A spraying contractor treats rice, orchards and hillside vegetables with its own aircraft. It needs an agricultural spraying quadcopter that two people can lift off a pickup, fill at the field edge and fly all day on changed packs. The contractor pays for every repair, and rough landings and broken blades are routine, so damaged units must come off in the field without cutting leads. The aircraft works in dust, sun, fertiliser and pesticide, and is hosed down each evening.

It must take the contractor's existing battery packs: 14 cells, 53.2 V, 20 Ah, 6.8 kg, 173 × 110 mm and 243 mm high, with a blind-mate socket in the floor and a sprung latch on each narrow side.

The maker is a drone builder with its own machine shop and assembly hall. Its regional suppliers cover plastics, composites, sheet metal, castings, forgings, welding, finishing, textiles and electronics.

| Need | Target or limit |
|---|---|
| Spray load | 20 L |
| Mass with pack, tank empty | at most 30 kg |
| Power in hover, tank full | at most 5,900 W |
| Full thrust | at least twice the take-off weight |
| Spray rate | at least 6 L/min |
| Pressure that the spray lines must hold | 10 bar |
| Floor space when packed, propeller blades not counted | at most 1,000 × 700 mm |
| Control electronics | sealed to IP67 |
| Changing a damaged arm in the field | at most 45 min, hand tools |
| Selling price without pack | at most 6,000 USD |
| Volume | 1,500 a year |

# The design

**Lifting 20 litres on 5.9 kilowatts**

The power limit binds before the mass limit does. Hover power rises with weight to the power 1.5, so I set 24.8 kg as the mass with pack and empty tank. Take-off is then 44.8 kg, or 110 N a rotor. At the permitted 30 kg the same rotors would need about 7.0 kW.

I choose 914 mm propellers. Each takes 4.7 N m at 2,650 rpm, which is 1.30 kW at the shaft. Four take 5.2 kW and leave 0.7 kW for losses and electronics. Power goes inversely with diameter at equal thrust, so 762 mm propellers would draw about 7.1 kW. The rotors stand 1,190 mm apart across and 990 mm fore and aft, which leaves 76 mm between tips.

A reduction gear would allow a smaller motor but adds something to wear and seal, so the motors drive directly. A bought 96 × 20 mm stator at 100 rpm/V gives 0.095 N m/A. Hover asks 50 A in the phases. Full thrust of 285 N asks 12.3 N m at 4,300 rpm and 130 A, which is the controller's peak. Two 6902 bearings carry the shaft, and the lower one takes the lift against a shoulder.

Laid-up carbon blades would be lighter, but the contractor breaks blades and the price is tight. Mine are moulded in PA6-GF30 round an aluminium bush. I estimate 103 g a blade and 3.8 kN of pull at full speed. Over a bush of 20 × 11 mm that is 17 MPa.

The tank sits in the middle, its load 12 mm ahead of the rotors' centre, so the centre of mass moves back only some 20 mm as it empties. The pack slides in behind it, and the electronics in the nose balance it in part; I estimate the empty aircraft's centre of mass 37 mm behind the rotors' centre.

**Arms that have to pass each other**

The rotors alone span more than the packed limit. Detachable arms would mean opening four hoses and eight plugs at every field, so the arms fold by hand along the flanks. Each rotor is 530 mm from its root, but the roots on one side are only 382 mm apart. A folding pod therefore has to pass the other arm. The rotor's stack reaches about 115 mm above its tube's axis, so level arms would need some 135 mm between their heights. I raise the rear arms by only 43 mm and lean the hinges, 10.5° in front and 7° behind. The front arms drop as they fold and the rear arms rise.

At full thrust the fold sees 285 N × 0.53 m = 151 N m. A pin in a lug 26 mm high over its bushes would take that as a pair of 5.8 kN forces and wear loose. So the 6 mm pin only guides the fold. In flight a U-shaped tongue on the root holds the socket's neck, and an M45 × 2 sleeve wedges both together on a 4° cone. Nine turns free it.

The arm is a bought 40 × 37 mm carbon tube. At the end of its bonded spigot it carries 285 N × 412 mm over 1,683 mm³, or 70 MPa. TPU hooks hold the folded tubes.

**A frame the price allows**

A moulded carbon shell would save mass, but its tooling and hand work don't suit 6,000 USD. I use four 3 mm plates of 6061-T6, laser-cut, and two sawn 20 × 40 mm box tubes. The plates grip the arm roots and turn their moment into pulls in their own planes. Sawn root blocks tie the higher rear roots down to deck and floor.

Highly loaded fold parts are milled or turned from 6061-T6. Motor mounts are slices of extrusion. Controller boxes and leg sockets, at 6,000 a year each, justify die casting, and so get draft. Covers are ASA or filled nylon, moulded with 2.5 mm walls. The legs are 25 × 1.5 mm tube, bent to skids, with bolted crossbars, so a bent side can be changed alone.

Blow moulding would make the tank faster, but at 1,500 a year rotational moulding in HDPE has the cheaper tool. It also forms the shoulders, waist and sloping sump in one closed piece with 3 mm walls.

**Liquid beside 480 amps**

One boom as wide as the rotors' span would exceed the packed limit, so each arm carries its own bar with two tips. Eight 110-02 tips pass 1 L/min each at 5 bar, and so 6 L/min together at 2.8 bar. Four of them would need 11 bar. The bought diaphragm pump is rated at 8 L/min and 10 bar. At 8 L/min and 5 bar the liquid takes 67 W of its motor's 150 W. From the pump, 8 mm hoses run inside the arms. The bars are PP-GF30 shells, welded over the whole 4 mm wall.

The pack feeds a latched isolating key, then a distribution board potted in its tray. Its two heavy cores run as one pair to keep their field off the compass, which stands on a 70 mm mast. Power and signal leads also run inside the arms, with slack for the fold. An arm's power plug needs a 23 mm hole, and the round holes on its way are 25 mm or more. With the hose drawn out the plug passes, so these leads stay whole when a controller is changed. The arm light's two leads can't follow: they end without a plug on a 31 mm board, and the mount's hole is 27 mm. They need a small plug, which isn't in the model yet.

**From bench to field**

The frame goes together first, then the nose electronics, landing gear and pump. Arms are built and wired on the bench and hung on one hinge bolt each. The tank drops in on four screws. Covers, pack and propellers come last. To change an arm, the canopy comes off, the plugs and hose are pulled and the hinge bolt is undone. For a rear arm the tank comes out too, as its leads pass beside it.

**Against the brief**

- Spray load: I estimate 21 L to the tank's roof; to be tested by filling.
- Mass: met. I aimed at 24.8 kg; my sum of the pieces is nearer 26.3 kg, still under 30 kg, and 13 kg for each of the two people who lift it.
- Hover power: missed as it stands. It is 5.9 kW at 24.8 kg, but about 6.2 kW at 26.3 kg, so 1.5 kg must come out, and as much again as the safety changes below add. Plates, arm roots and motor mounts weigh only some 3.6 kg together by my estimate, so I must find it in all the metal pieces, and work out what lighter ones still carry. Even then the 0.7 kW for losses and electronics leaves nothing over, so the power must be measured in hover with a full tank.
- Thrust: the motors meet it for seconds at a time, 4 × 285 N against 454 N at the heavier sum, a ratio of 2.5 on a charged pack. That draws 480 A, or 24 C. The brief gives no current limit for the packs, so I must ask the contractor for it.
- Spray rate and 10 bar: to be tested, with the pump's real curve, the weld seams and the flow meter, which I buy rated for 10 bar, as blocked tips put the pump's full pressure on it.
- Packed size: met, about 900 × 600 mm without blades. Parked for folding, the blades stand out well beyond that and must be turned in or taken off.
- IP67: to be tested. The bought control units, their plugs and the flow meter are rated; the potted board and the controller's lid seal are mine to prove.
- Sun, chemicals and hosing down: not shown. The plastics must be aged in sun and soaked in the contractor's products, first the polycarbonate light caps, which solvents can crack. The pack's dock and the isolating key have no IP rating and must be proved under the hose.
- Arm change in 45 minutes: to be tested.
- Price: not costed; quotes for the pieces and the assembly time must be added up before release. Plates, sawn sections, moulded blades and the rotationally moulded tank serve it.
- Volume: the processes suit 1,500 a year; capacity is to be tested in a pilot run.
- Pack: the case fits as drawn, with 1.5 mm of play a side, and 0.4 mm a side across the roof, where its latches catch. The brief names the faces that carry socket and latches, but not their places on them, so I assumed these; they and the spread in case width must be measured on the contractor's packs.

Some margins are thin, and not all of them can stay. At 26.3 kg the rear motors hover at about 5.0 N m, which is their whole continuous rating. They must hold more than that in summer heat on a test stand, or get a taller stator, which adds mass. I estimate peaks of 67 MPa in the blade's eye, where warm, moist nylon bears about 80. A torn eye throws the blade, so it must grow until warm, moist blades hold twice the pull on test; the hub grows with it. The tongue's blends should see 125 MPa against a yield of 240, but that is with the sleeve merely snug; its preload and the fatigue life still have to be worked out. A folding front rotor clears the rear arm by only about 2 mm, so it must not get taller: its eyes and hub may only widen, and their way past the arm has to be worked out again. The front arms must always fold first: with the pack out, folding the rear ones first would tip the aircraft onto its nose. The front legs must rake forward until the skids reach past the weight of two folded rear arms; whether the folded nozzle bars still clear them has to be worked out.

The model that follows shows none of these changes yet. All of them hold up its release: three for safety, and the lighter pieces for the power limit. So does the arm light's plug, for repairs in the field.

design.py (build123d, millimetres) builds the pieces and their assembly, and ends with product, the parts list, where each made piece names the folder of its shop programs. Its other words: bodies: what moves as one, the first standing still; joins: how the copies of a body hold; joints: a tree, each at 0 in the pose drawn; after: joints that move first; holds_by: the pair that keeps a setting, or hand, or load; stops: copies that meet at the end of a range; cables: drawn only; order: each copy with the way it comes from, and how far; show: about six seconds of the product at work; comes_out: pulls right out; carries: the load of its use; yearly: how many are made in a year; spec: the ratings, loads, sizes and flows of such a product; turn: leaves its place by turning; drives: what moves each axis; tools: tool points with their payload; balances: it walks, flies, swims or balances. Part 1 of 5:

FILE: design.py
"""Agricultural spraying quadcopter: 20 L tank, four cross-folding arms, 36 inch rotors, eight pressure nozzles."""

import functools
import math
from collections import defaultdict, namedtuple

from build123d import *


# Layout: the nose points to -y, the origin lies under the middle of the four rotors
SPAN_X, SPAN_Y, ARM_ANGLE = 1190, 990, 35
PLATE, RAIL_W, RAIL_H, RAIL_WALL, RAIL_ROUND = 3, 20, 40, 2, 2
FRONT_Z = 365
REAR_Z = FRONT_Z + RAIL_H + PLATE
FLOOR_TOP = FRONT_Z - RAIL_H / 2
FLOOR_Z, DECK_Z, DECK_TOP = FLOOR_TOP - PLATE, FLOOR_TOP + RAIL_H, FLOOR_TOP + RAIL_H + PLATE
ROOF_Z, ROOF_TOP = DECK_TOP + RAIL_H, DECK_TOP + RAIL_H + PLATE
RAIL_X, RAIL_END, RAIL_BOLTS, RAIL_SLEEVE = 157, 149, (118, 141), 10
FRAME_X = RAIL_X + RAIL_W / 2
DRAFT = 1

# Arm fold: x runs out along the arm from the pin, y toward the side that it folds to
ARM_L, FOLD = 530, {"front": 123, "rear": 128}  # a folded front nozzle bar passes outside the rear leg
FRONT_ROLL, REAR_ROLL = 10.5, 7  # the front arms drop as they fold and the rear arms rise, so that they cross
PIN_D, PIN_Y, EAR_R, EAR_ROUND, EAR_GAP, EAR_H, LUG_R, LUG_H = 6, 28, 9, 8, 26.2, 40, 8, 24
BUSH_D, BUSH_L, BUSH_FLANGE, EAR_SLOT = 8, 8, (12, 1), PIN_Y - LUG_R - 2.5
HEAD_D, HEAD_L, TANG_W, TANG_END, ROOT_BORE = 50, 10, 50, 50, 27
ROOT_LIP, SOCKET_LIP = 2, 2  # round edges where the leads bend
TANG_SCREWS = [(x, y) for x in (-19, -42) for y in (-20, 20)]
BLOCK_W, BLOCK_X, BLOCK_WALL, BLOCK_BOLTS = 50, -36, 3, TANG_SCREWS[:3]  # under each rear root; the leg takes the fourth bolt's room
CONE_FROM, CONE_ANGLE, TONGUE_END, TONGUE_LEAD = 14, 4, 32, (4, 15)  # the lead-in's length and angle
TONGUE_EDGE, TONGUE_BLEND, POCKET_ROUND = (9, -2), 12, 4  # the y of its edges at the ears and at its tip, and the radius that blends them into the ears
NECK_D, NECK_PLAY, NECK_BORE, CHEEK_FROM, LUG_BLEND = 33, 0.1, 25, 11, (8, 17)  # the socket's neck lies in the tongue; the blend's radius and y
LOCK_D, LOCK_PITCH, LOCK_FROM, LOCK_TRAVEL, LOCK_SPARE = 45, 2, TONGUE_END + 1, 18, 3  # M45 x 2; the sleeve can run so far past its seat as drawn
SLEEVE_D, SLEEVE_FROM, SLEEVE_END, SLEEVE_LAND, SLEEVE_WAIST = 54, 15, 56, 4, 51  # smooth: it tapers from a land at its mouth to a waist behind the ring
SLEEVE_RING_D, SLEEVE_RING_W, DRAG_L = 53, 9, 4
DRAG_AT = SLEEVE_END - SLEEVE_RING_W / 2
RIVET_HOLE, RIVET_HEAD, RIVET_THREAD = 6, (6.9, 0.5), (5.5, 10)  # blind rivet nut M4
CLINCH_NUTS = {3: (6.3, 1.5, 4.2), 4: (7.9, 2, 5.4)}  # across, high, hole
TUBE_D, TUBE_BORE, TUBE_START, TUBE_END = 40, 37, SLEEVE_END + 2, 28  # it starts so far from the pin, and ends so far past the rotor's axis
SPIGOT_L, TUBE_SCREW = 60, SLEEVE_END + LOCK_TRAVEL + 3.5  # the screw's head stops the opened sleeve
CLIP_AT, CLIP_W, CLIP_WALL, CLIP_DROP, CLIP_SCREW_Z = {"front": (-107, -375), "rear": (-141, -377)}, 10, 2, 31.5, -26.5
HOOK_W, HOOK_BORE, HOOK_BACK, HOOK_WALL, HOOK_GAP = 20, TUBE_D + 0.8, 6.5, 4.5, 36.5  # its jaws thin from the back to the catch
HOOK_TIP, HOOK_LIP, HOOK_FLARE, HOOK_SHORE_D = 19, 2, 1, 74
HOOK_REACH = {"front": 400, "rear": 180}  # each hook stands where its folded tube comes to lie
HOOK_FOOT, HOOK_STRAP, HOOK_SCREWS, HOOK_EDGE = 5, 7, (53, 68), 7  # two thicknesses, the screws' distances from the tube, and what stands round them
HOOK_DRAFT = {"front": 9, "rear": 0.6}  # a front tube falls 9 degrees through its level hook, whose bore flares so much to both sides

# Motor pod: x runs out along the arm from the rotor's axis, z up from the tube's axis
MOUNT_D, MOUNT_FROM, MOUNT_TO, SADDLE_W, SADDLE_Z, SADDLE_TOP = 48, -38, 50, 56, 19, 22.5
SLIT, JAW_W, JAW_END, FOOT_W, FOOT_Z, FOOT_T, FOOT_FROM = 2, 22, 36, 36, -35, 4, -26
PINCH_X, PINCH_Z, MOUNT_EYES, LIGHT_SCREW_X = (-31, -3, 25), -26, (-6, 11), 42
JAW_BEVEL, DRAIN_W, DRAIN_H = 4, 5, 2  # a notch across the foot lets a leak at the hose run out in sight
MOTOR_SCREWS = [(x, y) for x in (-22.5, 22.5) for y in (-23, 23)]
LEAD_X, LEAD_HOLE, LEAD_NOTCH, LEAD_Y, LAMP_LEAD_X, HOSE_HOLE = 26, 27, 20, 6, 32, 17  # the arm plug asks a hole of 23
MOUNT_BORE, TUBE_SEAT, SEAT_LEAD = 38, TUBE_D + 0.06, 0.6  # as extruded, and as bored for the tube, which stops on the step
DOG_D, DOG_HOLE, DOG_L, DOG_TIP = 2.5, 2.55, 6, 2.2  # set screws M4 whose dog points stand in the tube and clock the pod
BOX_FROM, BOX_TO, BOX_W, LID_T, BOX_TOP, BOX_WALL, BOX_SIDE = -77, 45, 62, 1.5, 44, 2.5, 4
BOX_Z = SADDLE_TOP + LID_T
BOX_ROUND, BOX_EDGE, BOX_BEVEL, LID_IN = 6, 1.5, (4, 25), 2  # its corners, the chamfer on top, the height and angle of the bevel below, and how far the lid stands in
BOX_WAIST = BOX_Z + BOX_BEVEL[0]
HUMP_FROM, HUMP_TO, HUMP_W, HUMP_TOP = -74.5, -54, 50, 57
GUSSET_Y, GUSSET_L, GUSSET_H, GUSSET_T = 19.5, 13, 10, 3  # two ribs slope down from the hump toward the motor
FIN_COUNT, FIN_PITCH, FIN_GAP, FIN_DEPTH, FIN_SLANT = 14, 6.5, 2.2, 1.5, 45
PCB_T, FET_H, GAP_PAD, ESC_SCREWS, LID_SCREWS = 1.6, 2.3, 0.5, [(-31, 0), (35, 0)], [(-49, -22), (-49, 22)]
ESC_Z = BOX_TOP - BOX_WALL - GAP_PAD - FET_H - PCB_T
PHASES, PHASE_HOLE, PHASE_D, BULLET_D, BULLET_Z = [(-37, -13.5), (-39.5, 0), (-37, 13.5)], 6, 4.5, 4, (31, 49)
BULLET_COLLAR, COLLAR_Z, SKIRT_HOLE, BUSH_SQUEEZE, BUSH_TOP = 6.5, (41, 42.5), 8.5, 0.4, 52.5  # the collar is wider than the base's hole, so that a plug cannot back out
BASE_D, BASE_TOP, COLLAR_D, TOWER_D, TOWER_BORE = 88, 51, 66, 35, 25
STATOR_D, STATOR_BORE, STATOR_Z, STATOR_H, SLOTS, POLES, WINDING = 96, 62, 57, 20, 36, 40, 4
SCALLOPS, SCALLOP_D, SCALLOP_R, SCALLOP_H = 36, 5, 45, 3  # round the base's rim, under the bell
SPOKES, SPOKE_W, AIR_W, AIR_H = 6, 3, 5, 3  # a slot under the base lets air into each window and water out
WAVE, WAVE_ROOM, WAVE_PRESS, SPACER_D = (27.4, 23, 0.3), 1.5, 0.3, 19
SHAFT_D, BEARING_D, BEARING_W, BEARING_Z, STUB_D, STUB_L = 15, 28, 7, (53, 73), 11, 12  # bearings 6902
BELL_D, RING_BORE, RING_Z, BELL_Z, BELL_EDGE, BELL_TOP, BELL_FLAT = 104, 101, 53, 80, 85, 91, 44
RING_STEP = (0.4, 3.5)  # deep and high, round the ring's lower edge
BELL_LIP, BELL_ROOMS, BELL_BOSS, VENTS, VENT_W, VENT_TOP = 77.5, ((97, 83), (66, 85.5)), 36, 24, 6, 82
PILOT_D, PILOT_TOP, PILOT_FLOOR = 16, 110, 96
LIGHT_L, LIGHT_SPIGOT, LIGHT_TAB, LIGHT_WALL, LIGHT_PCB, LIGHT_PCB_X, LIGHT_POSTS = 18, 13, 38, 2, 31, 6, 11
LIGHT_LEADS = (2.6, 4)  # apart, and above the axis

# Propeller, 36 x 12 inch
PROP_R, PIVOT_R, HUB_END_R, HUB_MID_R, POST_D = 457, 32, 14, 18.5, 7.5
HUB_SCREWS = [(x, y) for x in (-8, 8) for y in (-11, 11)]
HUB_T, CAP_T, ROOT_R, WASHER_T, WASHER_D, PIVOT_D, HUB_BOSS = 5, 3, 22, 0.5, 28, 8, (22, 2.5, 15.5)
ROOT_T, ROOT_WALL, ROOT_WEB, ROOT_COVE = 11, 4, 5, 1  # the eye is a boss and a rim on a web, and the neck no thicker than one shot moulds without voids
ROOT_RAMP, ROOT_TONGUE = (0, 17), (36, 34)  # out from the pivot, where the rim falls to the web; the length and width to which the web runs on into the neck
EYE_D, EYE_BORE, EYE_GROOVE = 20, PIVOT_D + 0.05, (19, 2)  # a knurled bush, moulded in, spreads the blade's pull
PIVOT_HEAD, PIVOT_SEAT, PIVOT_THREAD, PIVOT_WASHER = (12, 2), (12.5, 2.2), 13, (15, 5.3, 1.2)  # a barrel bolt whose plain shank stands in hub and plate
DISC_SPRING, SPRING_GAP = (16, 8.2, 0.4, 0.9), 0.6  # outside, inside, thick, free height; fitted it gives 140 N, and a blade 0.4 N m of friction
HUB_GAP = ROOT_T + 2 * WASHER_T + SPRING_GAP
HUB_TOP = HUB_T + HUB_GAP + CAP_T
BLADE_ANGLE, BLADE_FOLD, BLADE_TUCK = {"front": 47, "rear": 43}, 100, 47  # a folding blade meets the hub's posts
FRONT_PAUSE = 114  # the front arms wait here, their blades turned in, while the rear arms fold over them
# Radius, leading edge, trailing edge, twist, thickness, height, and how fast the section thins toward its tail: a narrow neck flares to a creased shoulder, and a slim span tapers from there
NECK_ROWS = [(43, 18, -18, 0, 4.8, 0, 0.6), (56, 18, -19, 1, 5.7, 0.5, 0.6), (78, 20, -26, 6.5, 5.8, -0.5, 1), (110, 25, -38, 12, 5.9, -2.3, 1.5), (145, 28, -47, 16, 5.9, -3, 2)]
SPAN_ROWS = [NECK_ROWS[-1], (200, 25, -37, 13.5, 5.8, -3, 2), (270, 23, -28, 11, 5.3, -3, 2), (340, 20, -22, 9, 4.2, -3.2, 2),
             (405, 17, -17, 8, 2.9, -3.5, 2), (440, 15, -12, 7, 2.1, -3.8, 2), (PROP_R, 13, 1, 6, 1.6, -4, 2)]
BLADE_EDGE = 0.9

# Nozzle bar: z down from its flange
STEM_X, STEM_L, STEM_STEP = {"front": 13, "rear": -96}, {"front": 89, "rear": 122}, (50, 0.5)  # so far down, the long stem is so much wider a side
STEM_W, BAR_H, BAR_REACH, BAR_DROP, BAR_END_W, BAR_END_H = 17, 13, 104, 11, 16, 20
BAR_WALL, BAR_TONGUE = 4, (1.2, 0.8)  # the seam is as wide as the wall: 4 to 5 MPa across it at the pump's 10 bar
BAR_SEAM, BAR_BACK, BAR_BOSS, BAR_HEAD = -7, 5, 8, 16  # across the bar from its ports: the seam, the back, and the back of head and ends; the head's length
BAR_BULGE = [(26, 0), (33, 4), (49, 4), (56, 0)]  # out along each branch, and how far its underside swells
BAR_TAB, BAR_DIMPLE = ((20, 30), 4, 3), (98, 22, 7, 1)  # under the outer branch: from and to, deep, thick; on each end: out, long, wide, deep
FLANGE_L, FLANGE_T, FLANGE_SCREWS = 42, 4, [(x, y) for x in (-15.5, 15.5) for y in (-14.5, 14.5)]
NOZZLE_L, NOZZLE_CAP, BLEED_X, BLEED_UP, BLEED_Z, BLEED_BOSS = 45, (25, 24), 12, 42, -2, 10
PORT_D, PORT_PITCH, PORT_L, BLEED_D, BLEED_L = 10, 1, 8, 5, 7.5  # M10 x 1 and M5
INLET_D, INLET_PITCH, INLET_STUD, INLET_BODY, INLET_TOP, INLET_SOCKET = 9.73, 0.907, 6, 13.8, 21, 18.5  # a G1/8 push-in fitting for 8 mm tube
HANGER_L, HANGER_D, HANGER_BORE, HANGER_PINCH = 40, 47, TUBE_D + 0.2, (-12, 12)

# Landing gear
LEG_D, LEG_WALL, FOOT_X, LEG_LEAN, LEG_BEND, LEG_GAP = 25, 1.5, 164, 10, 60, 6
LEG_Y = {"front": -222, "rear": 196}
KNEE, LEG_RAKE = 64, {"front": 0, "rear": 28}  # under its socket each rear leg bends back, so that the skids reach 55 past the weight of two folded front arms
LEG_TOP_X = FOOT_X - (FLOOR_Z - LEG_D / 2) * math.tan(math.radians(LEG_LEAN))
SOCKET_W, SOCKET_L, SOCKET_FLANGE, SOCKET_SCREW_Y, SOCKET_BOLT = 32, 40, 5, 22, 27
CROSS_D, CROSS_Z, CROSS_GAP = 25, 184, 17
TEE_AT = (FLOOR_Z - CROSS_Z) / math.cos(math.radians(LEG_LEAN))
TEE_X = LEG_TOP_X + (FLOOR_Z - CROSS_Z) * math.tan(math.radians(LEG_LEAN))
TEE_D, TEE_L, TEE_REACH, TEE_BOLT, TEE_BOSS = 31, 46, 39, 29, 16.5
CLAMP_X, CLAMP_T, CLAMP_FACE, CLAMP_FOOT, CLAMP_TOP, CLAMP_PINCH = 25, 8, 18, 22, 60, 19
RADAR, RADAR_SCREWS, TERRAIN, TERRAIN_SCREWS = (70, 22, 68), (33, 54), (94, 80, 19), (24, 36)

# Covers
WALL, COVE = 2.5, 1.25  # and the radius in a wall's inside corners
CANOPY_PLAN = [(54, -398), (135, -295), (138, -225), (178, -168), (173, -153), (140, -138)]
SEAM = [(-420, 347), (-395, 347), (-357, 374), (-295, 378), (-225, 391), (-166, 394), (-120, 394)]
# y, middle ridge, valley, side ridge (x, z), shoulder (x, z), height at x = 138 and at x = 190
CANOPY_ROWS = [(-408, 375, 374, (80, 367), (110, 357), 348, 332), (-372, 395, 392, (80, 383), (110, 372), 361, 342),
               (-335, 417, 414, (82, 404), (110, 390), 378, 356), (-297, 441, 437, (84, 431), (112, 411), 394, 366),
               (-262, 464, 451, (80, 456), (113, 422), 402, 371), (-228, 486, 469, (75, 478), (112, 432), 410, 378),
               (-196, 499, 487, (71, 492), (108, 442), 419, 388), (-163, 496, 486, (71, 489), (108, 446), 426, 397),
               (-130, 487, 477, (71, 480), (108, 440), 421, 394)]
VALLEY_X, CANOPY_ROUND = 38, 5
CANOPY_WELLS = [(58, -370, FLOOR_TOP), (122, -270, FLOOR_TOP), (131, -170, DECK_TOP), (100, -172, DECK_TOP)]
WELL_D, WELL_WALL, WELL_FLOOR = 6.2, 1.6, 3
LOUVRES = [(117, -196), (116, -189), (115, -182)]
NOSE_Z, CREASE_Z, NOSE_END, NOSE_BACK = 303, 338, -228, -256
CHIN_PLAN = [(52, -381), (127, -285), (130, -200)]
NOSE_DRAIN = (-103, -97), (-327, -314)  # a notch in the left cheek's lower edge
NOSE_WELLS = [(66, -336), (82, -275)]
CAMERA, CAMERA_Y, CAMERA_TOP, LAMP_X, CAMERA_SCREWS = (96, 30, 34), -398, 332, 32, [(-22, -377), (22, -377)]
CAMERA_BAND, RADAR_PANEL = (54, 1.5), (4, 1)  # wide and raised, over the camera's middle; the border round a radar's face, and how far the face stands out
TAIL_PLAN = [(140, 112), (173, 153), (178, 168), (138, 225), (133, 286)]  # behind the wings
TAIL_Z, TAIL_TOP, TAIL_FLAT, TAIL_EDGE = 435, 466, 112, 435
TAIL_WELLS = [(156, 152), (104, 132), (62, 262)]  # on the wing
TAIL_HOLE = 3.8  # wide for its M3 screws, which stand up to 312 apart
KEY_AT, KEY_BODY, PADDLE_TOP, PADDLE_D, PADDLE_T = (111, 262), (20, 28), 572, 36, 4.5
KEY_LEVER, KEY_HINGE, KEY_BARB, KEY_CATCH = (-20, -17.5, 50), 8, 22, 2  # the socket's latch: its faces and its top, its pin's height, where it catches, and how deep
AERIAL_AT, AERIAL_Z, AERIAL_D = (141, 198), 457, 14

# Tank: 20 L and 5 % of air
TANK_WALL, TANK_ROUND = 3, 9
TANK_X, TANK_FRONT, TANK_BACK, TANK_TOP, TANK_FLAT_X, TANK_EAVE = 166, -131, 106, 524, 87, 452
WAIST_X, WAIST_Z, SUMP_X, SUMP_TOP, SUMP_LIP, SUMP_FRONT = 130, 266, 88, 222, 138, -112
SUMP_Z, SUMP_FLAT, WAIST_FALL = 114, -24, 38  # the floors of sump and waist fall toward the outlet; the sump's is level from this y
WAIST_CORNERS, FLUTE_X = (40, 28), 42  # two flutes stiffen the back
TANK_SCREW_Y, TANK_FOOT, TANK_FOOT_X, TANK_WASHER = 103, (30, 222, 6), 150, (12, 4.3, 1)  # a strip is welded under each shoulder, and screwed to the rail
SHOULDER_Z = DECK_TOP + TANK_FOOT[2]
FILLER_AT, FILLER_LEAN, FILLER_D, FILLER_H, FILLER_ROUND = (-76, 20, TANK_TOP), 10, 99, 34, 6
FOAM_T, FOAM_SQUEEZE, CAP_LIP, VENT_D = 10, 2.8, 50, 8  # the neck sinks 28 % into the foam liner, and 38 % while the cap is pressed
CAP_BAND, CAP_BAND_Z, CAP_RIB = 1, 27, 4  # the grip stands out over the skirt, and its ribs over the grip
CAP_RIM, CAP_PLAY, CAP_LOOP, CAP_SLOT, CAP_SLOT_Z = 5, 0.5, (18, 14), (28, 6), 12
BAYONET_W, BAYONET_H, BAYONET_OUT = 16, 4, 4  # each lug reaches 3.2 past the cap's bore, and still 1.5 with all the play and a neck 1 % small
BAYONET_RAMP = (5, 3)  # long and high, on the end that the shutting cap meets
BAYONET_TURN, BAYONET_WAY, WAY_W, WAY_R = 24, 73, 19, 54.2  # the turn that frees it; the angle, width and depth of the lugs' way in
DETENT_L, DETENT_H, DETENT_PRESS = 3, 0.8, 1  # the foam draws each lug down behind a tooth in its slot: the cap turns back only while it is pressed down
OUTLET_D, OUTLET_L, OUTLET_PITCH, OUTLET_FLANGE, GASKET_T, SQUEEZE, CAP_WALL = 59.6, 17, 2.309, (72, 3), 2, 0.25, 3  # G2
OUTLET_Z = SUMP_Z - OUTLET_L

# Battery: 14 cells, 20 Ah, in a bay with 1.5 of play a side
BATTERY, BATTERY_Y, BATTERY_Z, BAY_PLAY = (173, 110, 243), 185, 259, 1.5
LATCH_X, LATCH_CATCH = BATTERY[0] / 2 + 0.4, 2.5  # the roof guides the pack closely where its latches catch
LATCH_W, LATCH_T, LATCH_ROOT, LATCH_GRIP, LATCH_ROOM = 24, 3.5, 45, 62, 17  # 6 N/mm at the catch; 6 N on each grip frees it
CUSHION, CUSHION_Y, CUSHION_ROOM = (110, 15, 6), 44.5, 4  # two foam strips press the latches up against the roof, and take up the bay's tolerance
SHEET, BEND_R, CRADLE_W, CRADLE_LIP, CRADLE_SCREW = 2, 2, 120, 19, (45, 70.5)

# Pump bracket and electronics
BRACKET_Y, BRACKET_W, BRACKET_LIP, SHELF_Z, SHELF_W, SHELF_END = -226, 140, 22, 263, 196, -150
BRACKET_SCREWS = [(-55, -239), (55, -239)]
PUMP_Y, PUMP_AXIS, PUMP_PORT_X, PUMP_PORTS = -184, 27, -35, (-198, -164)
PUMP_SCREWS = [(-14, -178), (-14, -162), (12, -170)]
PUMP_INLET, PUMP_SOCKET, PUMP_STEM, STEM_SEAL, SEAL_Z = (18, 14), 16, (14, 8), (11, 2), -5.2  # a push-in socket for the 12 mm tube; a stem with an O-ring for the meter
METER_SCREWS, SPLIT_X, SPLIT_LUG, HOSE_Y, HOSE_Z = [(-58, -198), (58, -198)], 87, 11.5, -198, 253
PDB, PDB_Y, PDB_T = (150, 76), -290, 2
TRAY, TRAY_WALL, TRAY_H, TRAY_EAR, PEG_D, PEG_H, POTTING_H = (158, 84), 2, 13.5, 3, 3, 3, 13
PDB_Z = FLOOR_TOP + TRAY_WALL + PEG_H
PDB_PEGS, TRAY_SCREWS = [(x, y) for x in (-68, 68) for y in (-30, 6)], [(x, y) for x in (-84, 84) for y in (-26, 2)]
ARM_PLUGS, PLUG_Y, SMALL_PLUGS, SMALL_PLUG_Y, PLUG_FOOT = (-58, -32, 32, 58), 26, (-44, 44), -28, 7
Plug = namedtuple("Plug", "wide long high pitch hole")
ARM_PLUG, MAIN_PLUG, SMALL_PLUG = Plug(21, 32, 10.5, 11, 4.8), Plug(34, 32, 14, 18, 8.2), Plug(10, 16, 5.5, 5, 1.9)
SIGNAL_PLUG, PLUG_GRIP, PLUG_IN, PLUG_OUT, PLUG_PITCH, KEYWAY_D = (8, 6), 0.04, 6, 8, 10, 1.5
CONTROLLER_Y, HUB_Y, MODULE_Y, MAST_AT, MAST_L, RECEIVER_X = -188, -242, -352, (-48, -186), 70, 66
RIM_SEAL, RIM_SEAL_Y = (270, 8, 8), -139  # shuts the canopy's rear rim against what runs down the tank
WIRE_D, MAIN_D, SIGNAL_D, THIN_D, PAIR_D, HOSE_D, SUCTION_D = 5.5, 8, 4, 3, 1.6, 8, 12
DECK_HOLE, COAX_AT = (75, -152), (98, 162)
FLOOR_HOLES = {"pump supply": (44, -346), "camera": (0, -377), "pump": (17, -184), "radar": (-17, -184)}
TIES, TIE_W, TIE_ROOM, TIE_SCREW, TIE_EYE = (-70, 46), 4.8, ((131.8, 145.9), (-38.5, -1.3)), (139, 8), 1.3
GUARD_Y, GUARD_LEGS, GUARD_T = (-64, 16), (10, 25), 1  # a rubber angle on the right rail's corner, where the battery's cores go down past it
P_CLIP_W, P_CLIP_T, P_CLIP_LINER, P_CLIP_LEGS, P_CLIP_SCREW, P_CLIP_END = 12, 0.8, 1.5, 1.8, 14.5, 20.5  # lined clips for 16 mm hold both cores
RAIL_CLIP_Y, FLOOR_CLIP, CRADLE_CLIP_X = 58, (124, 126), 50
Grommet = namedtuple("Grommet", "hole bore flange panel")
SMALL_GROMMET, LARGE_GROMMET = Grommet(12, 8, 16, PLATE), Grommet(25, 19, 31, PLATE)
FLOOR_GROMMET, LID_GROMMET, CAMERA_HOLE = Grommet(16, 12, 20, PLATE), Grommet(25, 0, 29, LID_T), 13  # a signal plug asks a way of 10.1, the pump's plug 11

X, Y, Z = Vector(1, 0, 0), Vector(0, 1, 0), Vector(0, 0, 1)
PITCH = {3: 0.5, 4: 0.7, 5: 0.8, 6: 1}
CLEAR = {3: 3.4, 4: 4.5, 5: 5.5, 6: 6.6}

# The four arms: side, end, the heading of the arm, the roll of its hinge, and the hand of its rotor
Arm = namedtuple("Arm", "name side end heading roll hand")
ARMS = [Arm("front left", -1, "front", 180 + ARM_ANGLE, 180 + FRONT_ROLL, 1), Arm("front right", 1, "front", -ARM_ANGLE, -FRONT_ROLL, -1),
        Arm("rear left", -1, "rear", 180 - ARM_ANGLE, REAR_ROLL, -1), Arm("rear right", 1, "rear", ARM_ANGLE, 180 - REAR_ROLL, 1)]
WAY = {"front": -1, "rear": 1}


def pod_place(arm):
    return Pos(arm.side * SPAN_X / 2, WAY[arm.end] * SPAN_Y / 2, FRONT_Z if arm.end == "front" else REAR_Z) * Rot(0, 0, arm.heading)


def root_place(arm):
    return pod_place(arm) * Pos(-ARM_L, 0, 0)


def hinge_place(arm):
    return root_place(arm) * Rot(arm.roll, 0, 0)


def point(place, *xyz):
    return (place * Pos(*xyz)).position


def heading(place, way):
    return point(place, *way) - place.position


def facing(at, way, across=None):
    """A place whose z axis points along way."""
    return Plane(at, x_dir=across, z_dir=way).location


def folded_place(arm):
    return hinge_place(arm) * Pos(0, PIN_Y, 0) * Rot(0, 0, FOLD[arm.end]) * Pos(0, -PIN_Y, 0)


def hook_place(arm):
    """On the folded tube: x out from the flank, y toward the frame, z along the tube. A rear hook leans with its tube, a front hook hangs level."""
    along = heading(folded_place(arm), X)
    along = Vector(0, along.Y, along.Z).normalized() if arm.end == "rear" else Y
    toward_frame = -WAY[arm.end] * Z
    out = X * arm.side
    return facing(point(folded_place(arm), HOOK_REACH[arm.end], 0, 0), along if along.cross(out).dot(toward_frame) > 0 else -along, out)


HOOKS = {"front": "Front stowage hook", "rear": "Stowage hook"}
HOOK_STAND = {"front": round(FLOOR_Z - hook_place(ARMS[1]).position.Z, 1), "rear": round(hook_place(ARMS[3]).position.X - FRAME_X, 1)}
HOOK_FACE = {"front": Y, "rear": -X}  # the way that each foot faces: up at the rear floor, in at the rail
HOOK_HOLES = {"front": [Vector(-x, HOOK_STAND["front"]) for x in HOOK_SCREWS], "rear": [Vector(-HOOK_STAND["rear"], y) for y in HOOK_SCREWS]}


def hook_seat(arm):
    """The hook's place with its foot on the frame."""
    place = hook_place(arm)
    at = place.position
    return Pos(Z * (FLOOR_Z - HOOK_STAND["front"] - at.Z) if arm.end == "front" else X * (arm.side * (FRAME_X + HOOK_STAND["rear"]) - at.X)) * place


def hook_screws(arm):
    return [point(hook_seat(arm), *at) for at in HOOK_HOLES[arm.end]]


def both(points):
    return [(side * p[0], *p[1:]) for p in points for side in (-1, 1)]


def whole(half):
    """A closed outline from its right half, which runs from front to back."""
    return [*half, *((-x, y) for x, y in reversed(half))]


def tang_screws(end, places=TANG_SCREWS):
    return [tuple(point(root_place(arm), x, arm.side * y, 0))[:2] for arm in ARMS if arm.end == end for x, y in places]


def leg_screws(end):
    return both([(LEG_TOP_X, LEG_Y[end] + y) for y in (-SOCKET_SCREW_Y, SOCKET_SCREW_Y)])


LEG_TAPS = leg_screws("rear")[:2]  # these go into the root blocks
POSTS = leg_screws("front") + leg_screws("rear")[2:]
TANK_SCREWS = both([(RAIL_X, way * TANK_SCREW_Y) for way in (-1, 1)])


def rail_bolts(end):
    return both([(RAIL_X, WAY[end] * y) for y in RAIL_BOLTS])


# Features

Drilling = namedtuple("Drilling", "at along d depth tap thread finish pitch", defaults=(0, 0, "", 0))


def tapped(at, along, size, depth, thread=None, fine=0):
    return Drilling(Vector(at), Vector(along), round(size - (fine or PITCH[size]), 1), depth, size, thread or depth, pitch=fine)


def plain(at, along, d, depth, finish=""):
    return Drilling(Vector(at), Vector(along), d, depth, finish=finish)


def drill(holes):
    """Drilled holes, each with the drill's point; threads at their major diameter."""
    for hole in holes:
        radius, wide = hole.d / 2, (hole.tap or hole.d) / 2
        steps = [(wide, hole.thread), (radius, hole.thread)] if 0 < hole.thread < hole.depth else []
        side = [(0, -0.01), (wide, -0.01), *steps, (radius if steps else wide, hole.depth), (0, hole.depth + 0.6 * radius)]
        add(Solid.revolve(Face(Wire.make_polygon([(r, 0, z) for r, z in side])), 360, Axis.Z).moved(facing(hole.at, hole.along)), mode=Mode.SUBTRACT)


def rod(d, start, end, mode=Mode.ADD, end_d=None):
    """A cylinder, or a cone that ends at end_d."""
    run = Vector(end) - Vector(start)
    plane = Plane(start, z_dir=run)
    add(Solid.make_cone(d / 2, end_d / 2, run.length, plane) if end_d else Solid.make_cylinder(d / 2, run.length, plane), mode=mode)


def bore(d, start, end, end_d=None):
    rod(d, start, end, Mode.SUBTRACT, end_d)


def block(xs, ys, zs, mode=Mode.ADD):
    add(Solid.make_box(*(abs(b - a) for a, b in (xs, ys, zs)), Plane((min(xs), min(ys), min(zs)))), mode=mode)


def outline(points, plane=Plane.XY, radius=0):
    """A sketch of straight sides, its corners rounded."""
    turn = sum(a[0] * b[1] - b[0] * a[1] for a, b in zip(points, [*points[1:], points[0]]))
    with BuildSketch(plane) as sketch:
        Polygon(*(points if turn > 0 else points[::-1]), align=None)
        if radius:
            fillet(sketch.vertices(), radius)
    return sketch.sketch


def pad(xs, ys, z, radius):
    """A sketch of a rectangle with round corners, at height z."""
    return outline([(xs[0], ys[0]), (xs[1], ys[0]), (xs[1], ys[1]), (xs[0], ys[1])], Plane.XY.offset(z), radius)


def inset(points, by):
    """The corners of a counter-clockwise outline whose sides have moved in."""
    corners = []
    for a, b, c in zip([points[-1], *points], points, [*points[1:], points[0]]):
        first, second = (Z.cross(Vector(q) - Vector(p)).normalized() for p, q in ((a, b), (b, c)))
        corners.append(tuple(Vector(b) + (first + second) * (by / (1 + first.dot(second))))[:2])
    return corners


def lean(height, angle=DRAFT):
    return height * math.tan(math.radians(angle))


def drafted(sketch_at, half, angle):
    """A body with draft to both sides of z = 0; sketch_at(less) gives its outline with every side moved in by less."""
    top, middle = Pos(0, 0, half) * sketch_at(lean(half, angle)).face(), sketch_at(0).face()
    add(Solid.make_loft([Pos(0, 0, -2 * half) * top.outer_wire(), middle.outer_wire(), top.outer_wire()], ruled=True))


def turn(profile, axis=Axis.Z, mode=Mode.ADD):
    """A body of revolution from (radius, place along the axis)."""
    if axis == Axis.Z:
        revolve(outline(profile, Plane.XZ), axis, mode=mode)
    else:
        revolve(outline([(along, r) for r, along in profile]), axis, mode=mode)


def bent(corners, radius):
    """A line through corners in space, bent at each: its straights and arcs as (start, end, an arc's middle)."""
    runs, at = [], corners[0]
    for before, corner, after in zip(corners, corners[1:], corners[2:]):
        back, on = (before - corner).normalized(), (after - corner).normalized()
        half = math.radians(back.get_angle(on)) / 2
        reach, bulge = radius / math.tan(half), radius / math.sin(half) - radius
        runs += [(at, corner + back * reach, None), (corner + back * reach, corner + on * reach, corner + (back + on).normalized() * bulge)]
        at = corner + on * reach
    return [*runs, (at, corners[-1], None)]


def ring(outer, inner, low, high):
    turn([(inner / 2, low), (outer / 2, low), (outer / 2, high), (inner / 2, high)])


# Centre frame: four plates, two rails and the arm roots between them

BAY_X, BAY_FRONT, BAY_BACK = BATTERY[0] / 2 + BAY_PLAY, BATTERY_Y - BATTERY[1] / 2 - BAY_PLAY, BATTERY_Y + BATTERY[1] / 2 + BAY_PLAY
ROOT_EDGE = [tuple(point(root_place(ARMS[3]), -HEAD_L - 0.5, y, 0))[:2] for y in (-25, 40)]
REAR_EDGE = [(FRAME_X, ROOT_EDGE[0][1]), ROOT_EDGE[1], (ROOT_EDGE[1][0], 270), (120, 282)]
FRONT_EDGE = [(x, -y) for x, y in REAR_EDGE[1::-1]]
HOOK_NUTS = both([(round(at.X, 2), round(at.Y, 2)) for at in hook_screws(ARMS[1])])
HOOK_EAR = [(FRAME_X + 10, HOOK_NUTS[0][1] + way * (HOOK_W / 2 + 1)) for way in (-1, 1)]  # of the rear floor; a front hook hangs under it
RISER = [(92, 132), (112, 124), (122, 138), (101, 168), (92, 168)]  # where the rear arms' cables and hoses come up
Plate = namedtuple("Plate", "edge windows holes taps")


def box_of(xs, ys):
    return [(xs[0], ys[0]), (xs[1], ys[0]), (xs[1], ys[1]), (xs[0], ys[1])]


def mirrored(window):
    return [window, [(-x, y) for x, y in window]]


def sized(d, points):
    return [(p[0], p[1], d) for p in points]


BAY = box_of((-BAY_X, BAY_X), (BAY_FRONT, BAY_BACK))
KEY_WINDOW = box_of((KEY_AT[0] - 8, KEY_AT[0] + 8), (KEY_AT[1] - 12, KEY_AT[1] + 12))
CRADLE_SCREWS = both([(CRADLE_SCREW[0], BATTERY_Y + way * CRADLE_SCREW[1]) for way in (-1, 1)])
TANK_HOLE = whole([(WAIST_X - WAIST_CORNERS[0] + 1, TANK_FRONT - 2), (WAIST_X + 2, TANK_FRONT + WAIST_CORNERS[0] - 1),
                   (WAIST_X + 2, TANK_BACK - WAIST_CORNERS[1] + 1), (WAIST_X - WAIST_CORNERS[1] + 1, TANK_BACK + 2)])
TRAY_TAPS, KEY_SCREWS = [(x, PDB_Y + y) for x, y in TRAY_SCREWS], [(KEY_AT[0] + x, KEY_AT[1]) for x in (-13, 13)]
HUB_SCREWS_AT, RECEIVER_SCREWS, MODULE_SCREWS = both([(57, HUB_Y)]), [(RECEIVER_X, CONTROLLER_Y + y) for y in (-24, 24)], both([(29, MODULE_Y)])
TIE_SCREWS = [(side * TIE_SCREW[0], y + side * TIE_SCREW[1]) for side in (-1, 1) for y in TIES]
PLATES = {
    "Main deck": Plate(
        whole([(FRONT_EDGE[0][0] - 8, -254), (FRONT_EDGE[0][0], -244), *FRONT_EDGE, *REAR_EDGE]),
        [TANK_HOLE, BAY, *mirrored(RISER)],
        [*sized(CLEAR[5], [*POSTS, *tang_screws("front"), *tang_screws("rear", BLOCK_BOLTS), *rail_bolts("front"), *rail_bolts("rear")]), *sized(CLEAR[4], [MAST_AT, *TANK_SCREWS]),
         (*DECK_HOLE, SMALL_GROMMET.hole), (*KEY_AT, LARGE_GROMMET.hole)],
        sized(3, [*both([w for w in CANOPY_WELLS if w[2] == DECK_TOP]), *HUB_SCREWS_AT, *RECEIVER_SCREWS, *TIE_SCREWS])),
    "Front floor": Plate(
        whole([(50, -390), (FRONT_EDGE[0][0], -283), *FRONT_EDGE, (FRAME_X, -96), (RAIL_X - 10, -96), (RAIL_X - 10, -120), (122, -134), (104, -161), (80, -161), (70, -142)]),
        [],
        [*sized(CLEAR[5], tang_screws("front") + leg_screws("front") + rail_bolts("front")), *sized(FLOOR_GROMMET.hole, FLOOR_HOLES.values()), *sized(CLINCH_NUTS[4][2], BRACKET_SCREWS)],
        sized(3, [*both([w for w in CANOPY_WELLS if w[2] == FLOOR_TOP]), *both(NOSE_WELLS), *MODULE_SCREWS, *TRAY_TAPS])),
    "Rear floor": Plate(
        whole([(104, TANK_BACK + 2), (RAIL_X - 10, 120), (RAIL_X - 10, 96), (FRAME_X, 96), REAR_EDGE[0], *HOOK_EAR, (REAR_EDGE[1][0], HOOK_EAR[1][1] + 8), *REAR_EDGE[2:]]),
        [BAY],
        [*sized(CLEAR[5], leg_screws("rear") + rail_bolts("rear") + tang_screws("rear", BLOCK_BOLTS)), (*KEY_AT, LARGE_GROMMET.hole), *sized(CLINCH_NUTS[4][2], [*CRADLE_SCREWS, FLOOR_CLIP, *HOOK_NUTS])], []),
    "Rear roof": Plate(
        whole([(132, 115), (FRAME_X, 158), *REAR_EDGE]),
        [box_of((-LATCH_X, LATCH_X), (BAY_FRONT, BAY_BACK)), KEY_WINDOW],
        [*sized(CLEAR[5], tang_screws("rear")), (*COAX_AT, SMALL_GROMMET.hole)], sized(3, [*both(TAIL_WELLS), *KEY_SCREWS])),
}
PLATE_ROUND, WINDOW_ROUND = 2, 3


def plate_taps(name):
    return [tapped((x, y, PLATE), -Z, size, PLATE + 2) for x, y, size in PLATES[name].taps]


def make_plate(name):
    plate = PLATES[name]
    with BuildPart() as part:
        extrude(outline(plate.edge, radius=PLATE_ROUND), PLATE)
        for window in plate.windows:
            extrude(outline(window, radius=WINDOW_ROUND), PLATE, mode=Mode.SUBTRACT)
        with BuildSketch():
            for x, y, d in plate.holes:
                with Locations((x, y)):
                    Circle(d / 2)
        extrude(amount=PLATE, mode=Mode.SUBTRACT)
        drill(plate_taps(name))
    return part.part


def make_main_deck():
    return make_plate("Main deck")


def make_front_floor():
    return make_plate("Front floor")


def make_rear_floor():
    return make_plate("Rear floor")


def make_rear_roof():
    return make_plate("Rear roof")


RAIL_HOLES = [*(plain((0, way * y, RAIL_H / 2), -Z, d, depth) for y in RAIL_BOLTS for way in (-1, 1) for d, depth in ((CLEAR[5], RAIL_H + 1), (RAIL_SLEEVE + 0.2, RAIL_WALL + 1))),
              *(plain((0, way * TANK_SCREW_Y, RAIL_H / 2), -Z, d, depth) for way in (-1, 1) for d, depth in ((RIVET_HOLE, RAIL_WALL + 1), (7, RIVET_HEAD[1]))),
              *(plain((0, RAIL_CLIP_Y, -RAIL_H / 2), Z, d, depth) for d, depth in ((RIVET_HOLE, RAIL_WALL + 1), (7, RIVET_HEAD[1]))),  # in the left rail it is a drain
              *(plain((way * RAIL_W / 2, round(p.Y, 2), round(p.Z - FRONT_Z, 2)), -way * X, d, depth) for p in hook_screws(ARMS[3])
                for way, d, depth in ((1, RIVET_HOLE, RAIL_W + 1), (1, 7, RIVET_HEAD[1]), (-1, 7, RIVET_HEAD[1])))]  # spotted for flush heads on both faces, so that one rail suits both sides


def make_side_rail():
    with BuildPart() as part:
        with BuildSketch(Plane.XZ):
            RectangleRounded(RAIL_W, RAIL_H, RAIL_ROUND)
            Rectangle(RAIL_W - 2 * RAIL_WALL, RAIL_H - 2 * RAIL_WALL, mode=Mode.SUBTRACT)
        extrude(amount=RAIL_END, both=True)
        drill(RAIL_HOLES)
    return part.part


BLOCK_TAP = tuple(point(root_place(ARMS[3]).inverse(), *LEG_TAPS[1], REAR_Z))[:2]
BLOCK_HOLES = [*(plain((x, y, RAIL_H / 2), -Z, CLEAR[5], RAIL_H + 1) for x, y in BLOCK_BOLTS), *(tapped((*BLOCK_TAP, way * RAIL_H / 2), -way * Z, 5, 14, 11) for way in (-1, 1))]


def block_section():
    """A square tube with a boss for each screw."""
    with BuildSketch() as room:
        with Locations((BLOCK_X, 0)):
            Rectangle(BLOCK_W - 2 * BLOCK_WALL, BLOCK_W - 2 * BLOCK_WALL)
        for x, y in (*BLOCK_BOLTS, BLOCK_TAP):
            out = 0 if abs(x - BLOCK_X) < BLOCK_W / 4 else math.copysign(5, x - BLOCK_X)
            with Locations((x + out, y + math.copysign(5, y))):
                Rectangle(11 + 2 * abs(out), 21, mode=Mode.SUBTRACT)
        fillet(room.vertices(), 2)
    with BuildSketch() as sketch:
        with Locations((BLOCK_X, 0)):
            RectangleRounded(BLOCK_W, BLOCK_W, 2)
        add(room.sketch, mode=Mode.SUBTRACT)
    return sketch.sketch


def make_root_block():
    """Ties a rear root to deck and floor, which carry its moment to the rail as they do at the front; turned over for the left side."""
    with BuildPart() as part:
        extrude(block_section(), RAIL_H / 2, both=True)
        drill(BLOCK_HOLES)
    return part.part


def bent_strip(corners, width):
    """Sheet along a middle line in the y-z plane, bent at each corner."""
    with BuildPart() as part:
        with BuildSketch(Plane.YZ):
            with BuildLine():
                FilletPolyline(*corners, radius=BEND_R + SHEET / 2)
            trace(line_width=SHEET)
        extrude(amount=width / 2, both=True)
    return part.part


CRADLE_Z = BATTERY_Z - CUSHION_ROOM
CRADLE_HALF, CRADLE_DEPTH = BATTERY[1] / 2 + BAY_PLAY + SHEET / 2, FLOOR_Z - CRADLE_Z
DOCK, DOCK_Y, DOCK_SCREW_X = (44, 20), 22, 29  # off the middle, so that a pack the wrong way round stands on the dock and doesn't latch
DOCK_SCREWS, CRADLE_CLIP = both([(DOCK_SCREW_X, DOCK_Y)]), (CRADLE_CLIP_X, DOCK_Y - P_CLIP_SCREW)
CRADLE_NUTS = [*sized(CLINCH_NUTS[3][2], DOCK_SCREWS), (*CRADLE_CLIP, CLINCH_NUTS[4][2])]


def make_battery_cradle():
    """The pack's cushions lie on z = 0."""
    top, out = CRADLE_DEPTH - SHEET / 2, CRADLE_HALF + CRADLE_LIP
    with BuildPart() as part:
        add(bent_strip([(-out, top), (-CRADLE_HALF, top), (-CRADLE_HALF, -SHEET / 2), (CRADLE_HALF, -SHEET / 2), (CRADLE_HALF, top), (out, top)], CRADLE_W))
        extrude(pad((-DOCK[0] / 2, DOCK[0] / 2), (DOCK_Y - DOCK[1] / 2, DOCK_Y + DOCK[1] / 2), 0, 2), -SHEET, mode=Mode.SUBTRACT)
        for x, y, d in CRADLE_NUTS:
            bore(d, (x, y, 0), (x, y, -SHEET))
        for x, y in CRADLE_SCREWS:
            bore(CLEAR[4], (x, y - BATTERY_Y, CRADLE_DEPTH), (x, y - BATTERY_Y, CRADLE_DEPTH - SHEET))
    return part.part


SHELF_EARS, SPLIT_SCREWS = (-216, -188), both([(SPLIT_X, HOSE_Y - SPLIT_LUG)])
SHELF_HOLES = [*sized(CLEAR[4], PUMP_SCREWS), *sized(CLEAR[3], METER_SCREWS + SPLIT_SCREWS), *((PUMP_PORT_X, y, port[0] + 2) for y, port in zip(PUMP_PORTS, (PUMP_STEM, PUMP_INLET)))]


def make_pump_bracket():
    """The shelf's underside lies on z = 0."""
    web, top = BRACKET_Y + SHEET / 2, FLOOR_Z - SHELF_Z - SHEET / 2
    with BuildPart() as part:
        add(bent_strip([(BRACKET_Y - BRACKET_LIP, top), (web, top), (web, SHEET / 2), (SHELF_END, SHEET / 2)], BRACKET_W))
        extrude(pad((-SHELF_W / 2, SHELF_W / 2), SHELF_EARS, 0, 4), SHEET)
        for x, y, d in SHELF_HOLES:
            bore(d, (x, y, 0), (x, y, SHEET))
        for x, y in BRACKET_SCREWS:
            bore(CLEAR[4], (x, y, top - SHEET), (x, y, top + SHEET))
    return part.part


# Arm fold

def root_tilt(arm):
    """How far the root's tang is turned from its hinge."""
    return (90 - arm.roll) % 180 - 90


def root_holes(arm):
    (x, y, z), across = CANOPY_WELLS[2], hinge_place(arm).inverse()
    over = point(across, arm.side * x, y, z - PLATE)  # room for the tip of a canopy screw
    return [plain((0, PIN_Y, EAR_H / 2), -Z, PIN_D, EAR_H + 2, "ream"),
            *(tapped(point(across, *at, root_place(arm).position.Z + way * RAIL_H / 2), heading(across, -way * Z), 5, 15, 12)
              for way in (-1, 1) for at in tang_screws(arm.end, BLOCK_BOLTS if arm.end == "rear" and way < 0 else TANG_SCREWS) if at[0] * arm.side > 0),
            *[plain(over, heading(across, -Z), 4.2, 1.5)] * (arm.end == "front")]


def root_head():
    """The head's outline across the arm: round on the tongue's side, drawn out along its tangents to the ears on the other."""
    ear = Vector(PIN_Y - EAR_R, EAR_H / 2)
    y, z, _ = (ear.normalized() * HEAD_D / 2).rotate(Axis.Z, math.degrees(math.acos(HEAD_D / 2 / ear.length)))
    with BuildSketch(Plane.YZ) as sketch:
        with BuildLine():
            ThreePointArc((y, z), (-HEAD_D / 2, 0), (y, -z))
            Polyline((y, -z), (ear.X, -ear.Y), (PIN_Y + EAR_R, -ear.Y), (PIN_Y + EAR_R, ear.Y), ear, (y, z))
        make_face()
        fillet(sketch.vertices().group_by(Axis.X)[-2], TONGUE_BLEND)
    return sketch.sketch


def root_flank():
    """Head, tongue and ears seen along the pin: the tongue's edges rise from its tip and blend into the ears."""
    with BuildSketch() as sketch:
        Polygon((-HEAD_L, -HEAD_D), (TONGUE_END, -HEAD_D), (TONGUE_END, TONGUE_EDGE[1]), (EAR_R, TONGUE_EDGE[0]), (EAR_R, PIN_Y + EAR_R), (-HEAD_L, PIN_Y + EAR_R), align=None)
        blend, ear = sketch.vertices().group_by(Axis.X)[1].sort_by(Axis.Y)
        fillet(blend, TONGUE_BLEND)
        fillet(sketch.vertices().sort_by_distance(ear)[0], EAR_ROUND)
    return sketch.sketch


def neck_outline(across, reach, radius=0):
    """Across the arm: half round on the tongue's side, with two flats that run on to reach."""
    with BuildSketch() as sketch:
        with BuildLine():
            ThreePointArc((0, across / 2), (-across / 2, 0), (0, -across / 2))
            Polyline((0, -across / 2), (reach, -across / 2), (reach, across / 2), (0, across / 2))
        make_face()
        if radius:
            fillet(sketch.vertices().group_by(Axis.X)[-1], radius)
    return sketch.sketch


def ear_slot():
    """The room for the socket's lug, open to the side."""
    with BuildSketch() as sketch:
        with Locations((EAR_SLOT + 2 * EAR_R, 0)):
            RectangleRounded(4 * EAR_R, EAR_GAP, 4.5)
    return sketch.sketch


def cone_radius(x):
    """The lock's cone: on the tongue, on the socket's cheek opposite, and in the sleeve."""
    return HEAD_D / 2 - lean(x - CONE_FROM, CONE_ANGLE)


CONE_TO = TONGUE_END - TONGUE_LEAD[0]
TONGUE_CONE = [(cone_radius(CONE_TO) - lean(*TONGUE_LEAD), TONGUE_END), (cone_radius(CONE_TO), CONE_TO), (HEAD_D / 2, CONE_FROM)]


def tongue_pocket():
    return Plane.YZ * neck_outline(NECK_D + NECK_PLAY, PIN_Y - EAR_R, POCKET_ROUND)

def make_arm_root(arm):
    """The fixed half of a fold: a tang between the plates, two ears for the pin, and a U-shaped tongue for the socket's neck. The lock sleeve wedges tongue and cheek together,
    so that they carry the flight bending without play. At full thrust, with the sleeve merely snug, the tongue's blends see 125 MPa, of which 85 in tension."""
    with BuildPart() as part:
        extrude(Pos(-HEAD_L, 0, 0) * root_head(), HEAD_L + TONGUE_END, dir=X)
        extrude(root_flank(), HEAD_D, both=True, mode=Mode.INTERSECT)
        turn([*TONGUE_CONE, (HEAD_D / 2 + 2, CONE_FROM), (HEAD_D / 2 + 2, TONGUE_END)], Axis.X, Mode.SUBTRACT)
        extrude(tongue_pocket(), TONGUE_END, dir=X, mode=Mode.SUBTRACT)
        with BuildSketch(Plane.YZ.offset(-TANG_END)):
            Rectangle(TANG_W, RAIL_H, rotation=root_tilt(arm))
        extrude(amount=TANG_END - HEAD_L)
        with BuildSketch(Plane.YZ.offset(-EAR_R)):
            add(ear_slot())
        extrude(amount=EAR_R, mode=Mode.SUBTRACT)
        block((0, 2 * EAR_R), (0, PIN_Y + EAR_R), (-EAR_GAP / 2, EAR_GAP / 2), Mode.SUBTRACT)
        bore(ROOT_BORE, (-TANG_END, 0, 0), (0, 0, 0))
        fillet([edge for edge in part.edges().filter_by(GeomType.CIRCLE) if abs(edge.radius - ROOT_BORE / 2) < 0.01], ROOT_LIP)
        drill(root_holes(arm))
    return part.part


def make_arm_root_front_left():
    return make_arm_root(ARMS[0])


def make_arm_root_front_right():
    return make_arm_root(ARMS[1])


def make_arm_root_rear_left():
    return make_arm_root(ARMS[2])


def make_arm_root_rear_right():
    return make_arm_root(ARMS[3])


SPIGOT_D, SOCKET_END, LUG_BACK = TUBE_BORE - 0.2, TUBE_START + SPIGOT_L, PIN_Y + LUG_R * math.sqrt(2) - CHEEK_FROM
SOCKET_OUTSIDE = [(SPIGOT_D / 2 - 0.8, SOCKET_END), (SPIGOT_D / 2, SOCKET_END - 0.8), (SPIGOT_D / 2, TUBE_START), (LOCK_D / 2 - 1.5, TUBE_START), (LOCK_D / 2, TUBE_START - 1.5),
                  (LOCK_D / 2, CONE_TO + 2), (cone_radius(CONE_TO), CONE_TO), (cone_radius(CHEEK_FROM), CHEEK_FROM)]
SOCKET_INSIDE = [(16, SOCKET_END), (14, TUBE_START + 4), (14, LOCK_FROM + 10), (NECK_BORE / 2, LOCK_FROM + 4)]
SOCKET_HOLES = [plain((0, PIN_Y, LUG_H / 2), -Z, BUSH_D, LUG_H + 2, "ream"),
                *(tapped(point(Rot(-arm.roll, 0, 0), TUBE_SCREW, 0, -SPIGOT_D / 2), heading(Rot(-arm.roll, 0, 0), Z), 4, 7) for arm in ARMS)]


def make_arm_socket():
    """The moving half of a fold: a lug for the pin, a neck whose cheek makes up the tongue's cone, the lock's thread, and a spigot for the tube"""
    blend, blend_y = LUG_BLEND
    with BuildPart() as part:
        turn([*SOCKET_OUTSIDE, (0, CHEEK_FROM), (0, SOCKET_END)], Axis.X)
        with BuildSketch(Plane.YZ):
            Circle(HEAD_D)
            add(neck_outline(NECK_D, PIN_Y), mode=Mode.SUBTRACT)
        extrude(amount=LOCK_FROM, mode=Mode.SUBTRACT)
        with BuildSketch(Plane.YZ):
            add(neck_outline(NECK_D, PIN_Y - LUG_R))
            with Locations(*((blend_y + PIN_Y / 2, way * (LUG_H / 2 + blend)) for way in (-1, 1))):
                SlotCenterToCenter(PIN_Y, 2 * blend, mode=Mode.SUBTRACT)
        extrude(amount=CHEEK_FROM)
        with BuildSketch():
            with BuildLine():
                eye = CenterArc((0, PIN_Y), LUG_R, 90, 180)
                Polyline(eye @ 1, (CHEEK_FROM, PIN_Y - LUG_R), (CHEEK_FROM, LUG_BACK), (CHEEK_FROM + LUG_BACK - PIN_Y - LUG_R, PIN_Y + LUG_R), eye @ 0)
            make_face()
        extrude(amount=LUG_H / 2, both=True)
        turn([*SOCKET_INSIDE, (NECK_BORE / 2, 0), (0, 0), (0, SOCKET_END)], Axis.X, Mode.SUBTRACT)
        fillet(part.edges().filter_by(GeomType.CIRCLE).filter_by(lambda edge: abs(edge.radius - NECK_BORE / 2) < 0.001).sort_by(Axis.X)[0], SOCKET_LIP)
        drill(SOCKET_HOLES)
    return part.part


RING_FROM = SLEEVE_END - SLEEVE_RING_W
SLEEVE_OUTSIDE = [(SLEEVE_D / 2 - 0.5, SLEEVE_FROM), (SLEEVE_D / 2, SLEEVE_FROM + 0.5), (SLEEVE_D / 2, SLEEVE_FROM + SLEEVE_LAND), (SLEEVE_WAIST / 2, RING_FROM - 2), (SLEEVE_WAIST / 2, RING_FROM),
                  (SLEEVE_RING_D / 2, RING_FROM + 1), (SLEEVE_RING_D / 2, SLEEVE_END - 1), (SLEEVE_WAIST / 2, SLEEVE_END)]
NUT_FROM = TONGUE_END + LOCK_SPARE  # the spare run takes up 0.4 on the cone's diameter, where play and tolerances ask 0.25 at most
SLEEVE_MOUTH = [(cone_radius(SLEEVE_FROM) + 0.4, SLEEVE_FROM), (cone_radius(SLEEVE_FROM + 1.5), SLEEVE_FROM + 1.5), (cone_radius(TONGUE_END), TONGUE_END), (cone_radius(TONGUE_END), NUT_FROM)]
SLEEVE_HOLES = [tapped((-SLEEVE_RING_D / 2, 0, DRAG_AT), X, 3, 9)]  # for the drag screw


def make_lock_sleeve():
    with BuildPart() as part:
        turn([*SLEEVE_OUTSIDE, (LOCK_D / 2, SLEEVE_END), (LOCK_D / 2, NUT_FROM + 0.6), *SLEEVE_MOUTH[::-1]])
        drill(SLEEVE_HOLES)
    return part.part


def make_arm_tube(end):
    """Roll-wrapped carbon tube, cut to length, drilled in one jig and slotted by its supplier; placed like the pod. The notch for the leads is open, so that the wired pod slides on."""
    start = TUBE_START - ARM_L
    with BuildPart() as part:
        turn([(TUBE_BORE / 2, start), (TUBE_D / 2, start), (TUBE_D / 2, TUBE_END), (TUBE_BORE / 2, TUBE_END)], Axis.X)
        bore(HOSE_HOLE, (STEM_X[end], 0, 0), (STEM_X[end], 0, -TUBE_D))  # for the nozzle bar's inlet
        extrude(pad((LEAD_X - LEAD_NOTCH / 2, TUBE_END + LEAD_NOTCH), (-LEAD_NOTCH / 2, LEAD_NOTCH / 2), 0, 8), TUBE_D, mode=Mode.SUBTRACT)
        bore(4.2, (TUBE_SCREW - ARM_L, 0, 0), (TUBE_SCREW - ARM_L, 0, -TUBE_D))
        for x in MOUNT_EYES:
            bore(DOG_HOLE, (x, -TUBE_D, 0), (x, TUBE_D, 0))
        if end == "rear":
            bore(DOG_HOLE, (STEM_X[end], 0, 0), (STEM_X[end], 0, TUBE_D))
    return part.part


CLIP_JAW = 4
CLIP_HOLE = [(way * (SLIT / 2 + CLIP_JAW + 0.5), CLIP_SCREW_Z, 0) for way in (-1, 1)]


def clip_outline(less):
    jaw, slit, outer, inner = CLIP_JAW + SLIT / 2 - less, SLIT / 2 + less, TUBE_D / 2 + CLIP_WALL - less, TUBE_D / 2 + less
    with BuildSketch() as sketch:
        with BuildLine():
            band = ThreePointArc((jaw, -math.sqrt(outer ** 2 - jaw ** 2)), (0, outer), (-jaw, -math.sqrt(outer ** 2 - jaw ** 2)))
            seat = ThreePointArc((slit, -math.sqrt(inner ** 2 - slit ** 2)), (0, inner), (-slit, -math.sqrt(inner ** 2 - slit ** 2)))
            for way, end in ((1, 0), (-1, 1)):
                Polyline(band @ end, (way * jaw, less - CLIP_DROP), (way * slit, less - CLIP_DROP), seat @ end)
        make_face()
    return sketch.sketch


def make_hose_clip():
    """A slit band; z runs along the tube, -y down."""
    with BuildPart() as part:
        drafted(clip_outline, CLIP_W / 2, 0.6)
        bore(CLEAR[3], *CLIP_HOLE)
    return part.part


def hook_outline(end, less):
    """The C. Its jaws run out flat, and each has a catch inside and a lead-in to a thin lip."""
    inner = HOOK_BORE / 2 + less * lean(1, HOOK_DRAFT[end]) / lean(1, 0.6)
    back, crown, tip = HOOK_BORE / 2 + HOOK_BACK - less, HOOK_BORE / 2 + HOOK_WALL - less, HOOK_TIP - less
    x, y, _ = Vector(math.sqrt(HOOK_BORE ** 2 - HOOK_GAP ** 2), HOOK_GAP).normalized() * inner
    jaw = [(x, y), (x + 1.5, y), (tip, crown + HOOK_FLARE - HOOK_LIP + 2 * less), (tip, crown + HOOK_FLARE), (x, crown - HOOK_FLARE), (crown - back, crown)]
    with BuildSketch() as sketch:
        with BuildLine():
            upper, lower = (Polyline(*[(x, way * y) for x, y in jaw]) for way in (1, -1))
            ThreePointArc(upper @ 0, (-inner, 0), lower @ 0)
            ThreePointArc(upper @ 1, (-back, 0), lower @ 1)
        make_face()
    return sketch.sketch


def hook_foot(end):
    """From the C's back: a plain tab down to the rail, or a strap that slants up to a flange under the rear floor"""
    stand, last, inside = HOOK_STAND[end], HOOK_SCREWS[1] + HOOK_EDGE, -(HOOK_BORE + HOOK_BACK) / 2
    if end == "rear":
        return [(-stand, -4), (inside, -4), (HOOK_FOOT - stand, 8), (HOOK_FOOT - stand, last), (-stand, last)]
    knee = HOOK_EDGE - HOOK_SCREWS[0]
    return [(inside, 5), (inside + 5, 15), (knee + HOOK_STRAP, stand), (-last, stand), (-last, stand - HOOK_FOOT), (knee, stand - HOOK_FOOT)]


def hook_holes(end):
    """Each screw hole's two ends."""
    return [(at + HOOK_FACE[end], at - HOOK_FACE[end] * (HOOK_FOOT + 0.5)) for at in HOOK_HOLES[end]]


def make_hook(end):
    """A C whose jaws the folded tube spreads as it snaps in. At 74 Shore D it holds with 10 to 15 N; a front arm's weight asks 3 N, and a rear arm's leans into its hook."""
    with BuildPart() as part:
        drafted(functools.partial(hook_outline, end), HOOK_W / 2, 0.6)
        drafted(lambda less: outline(inset(hook_foot(end), less)), HOOK_W / 2, 0.6)
        for ends in hook_holes(end):
            bore(CLEAR[4], *ends)
    return part.part


def make_stowage_hook():
    return make_hook("rear")


def make_front_stowage_hook():
    return make_hook("front")


# Landing gear

def leg_place(side, end):
    """Where a leg meets the floor plate: z up the leg, x outward."""
    return Pos(side * LEG_TOP_X, LEG_Y[end], FLOOR_Z) * Rot(0, 0, 90 - 90 * side) * Rot(0, -LEG_LEAN, 0)


def shin_place(side, end):
    """The leg below its knee, level with the crossbar: z up the leg, x outward."""
    return Pos(point(leg_place(side, end), 0, 0, -KNEE)) * Rot(LEG_RAKE[end], 0, 0) * Rot(0, 0, 90 - 90 * side) * Rot(0, -LEG_LEAN, 0) * Pos(0, 0, KNEE - TEE_AT)
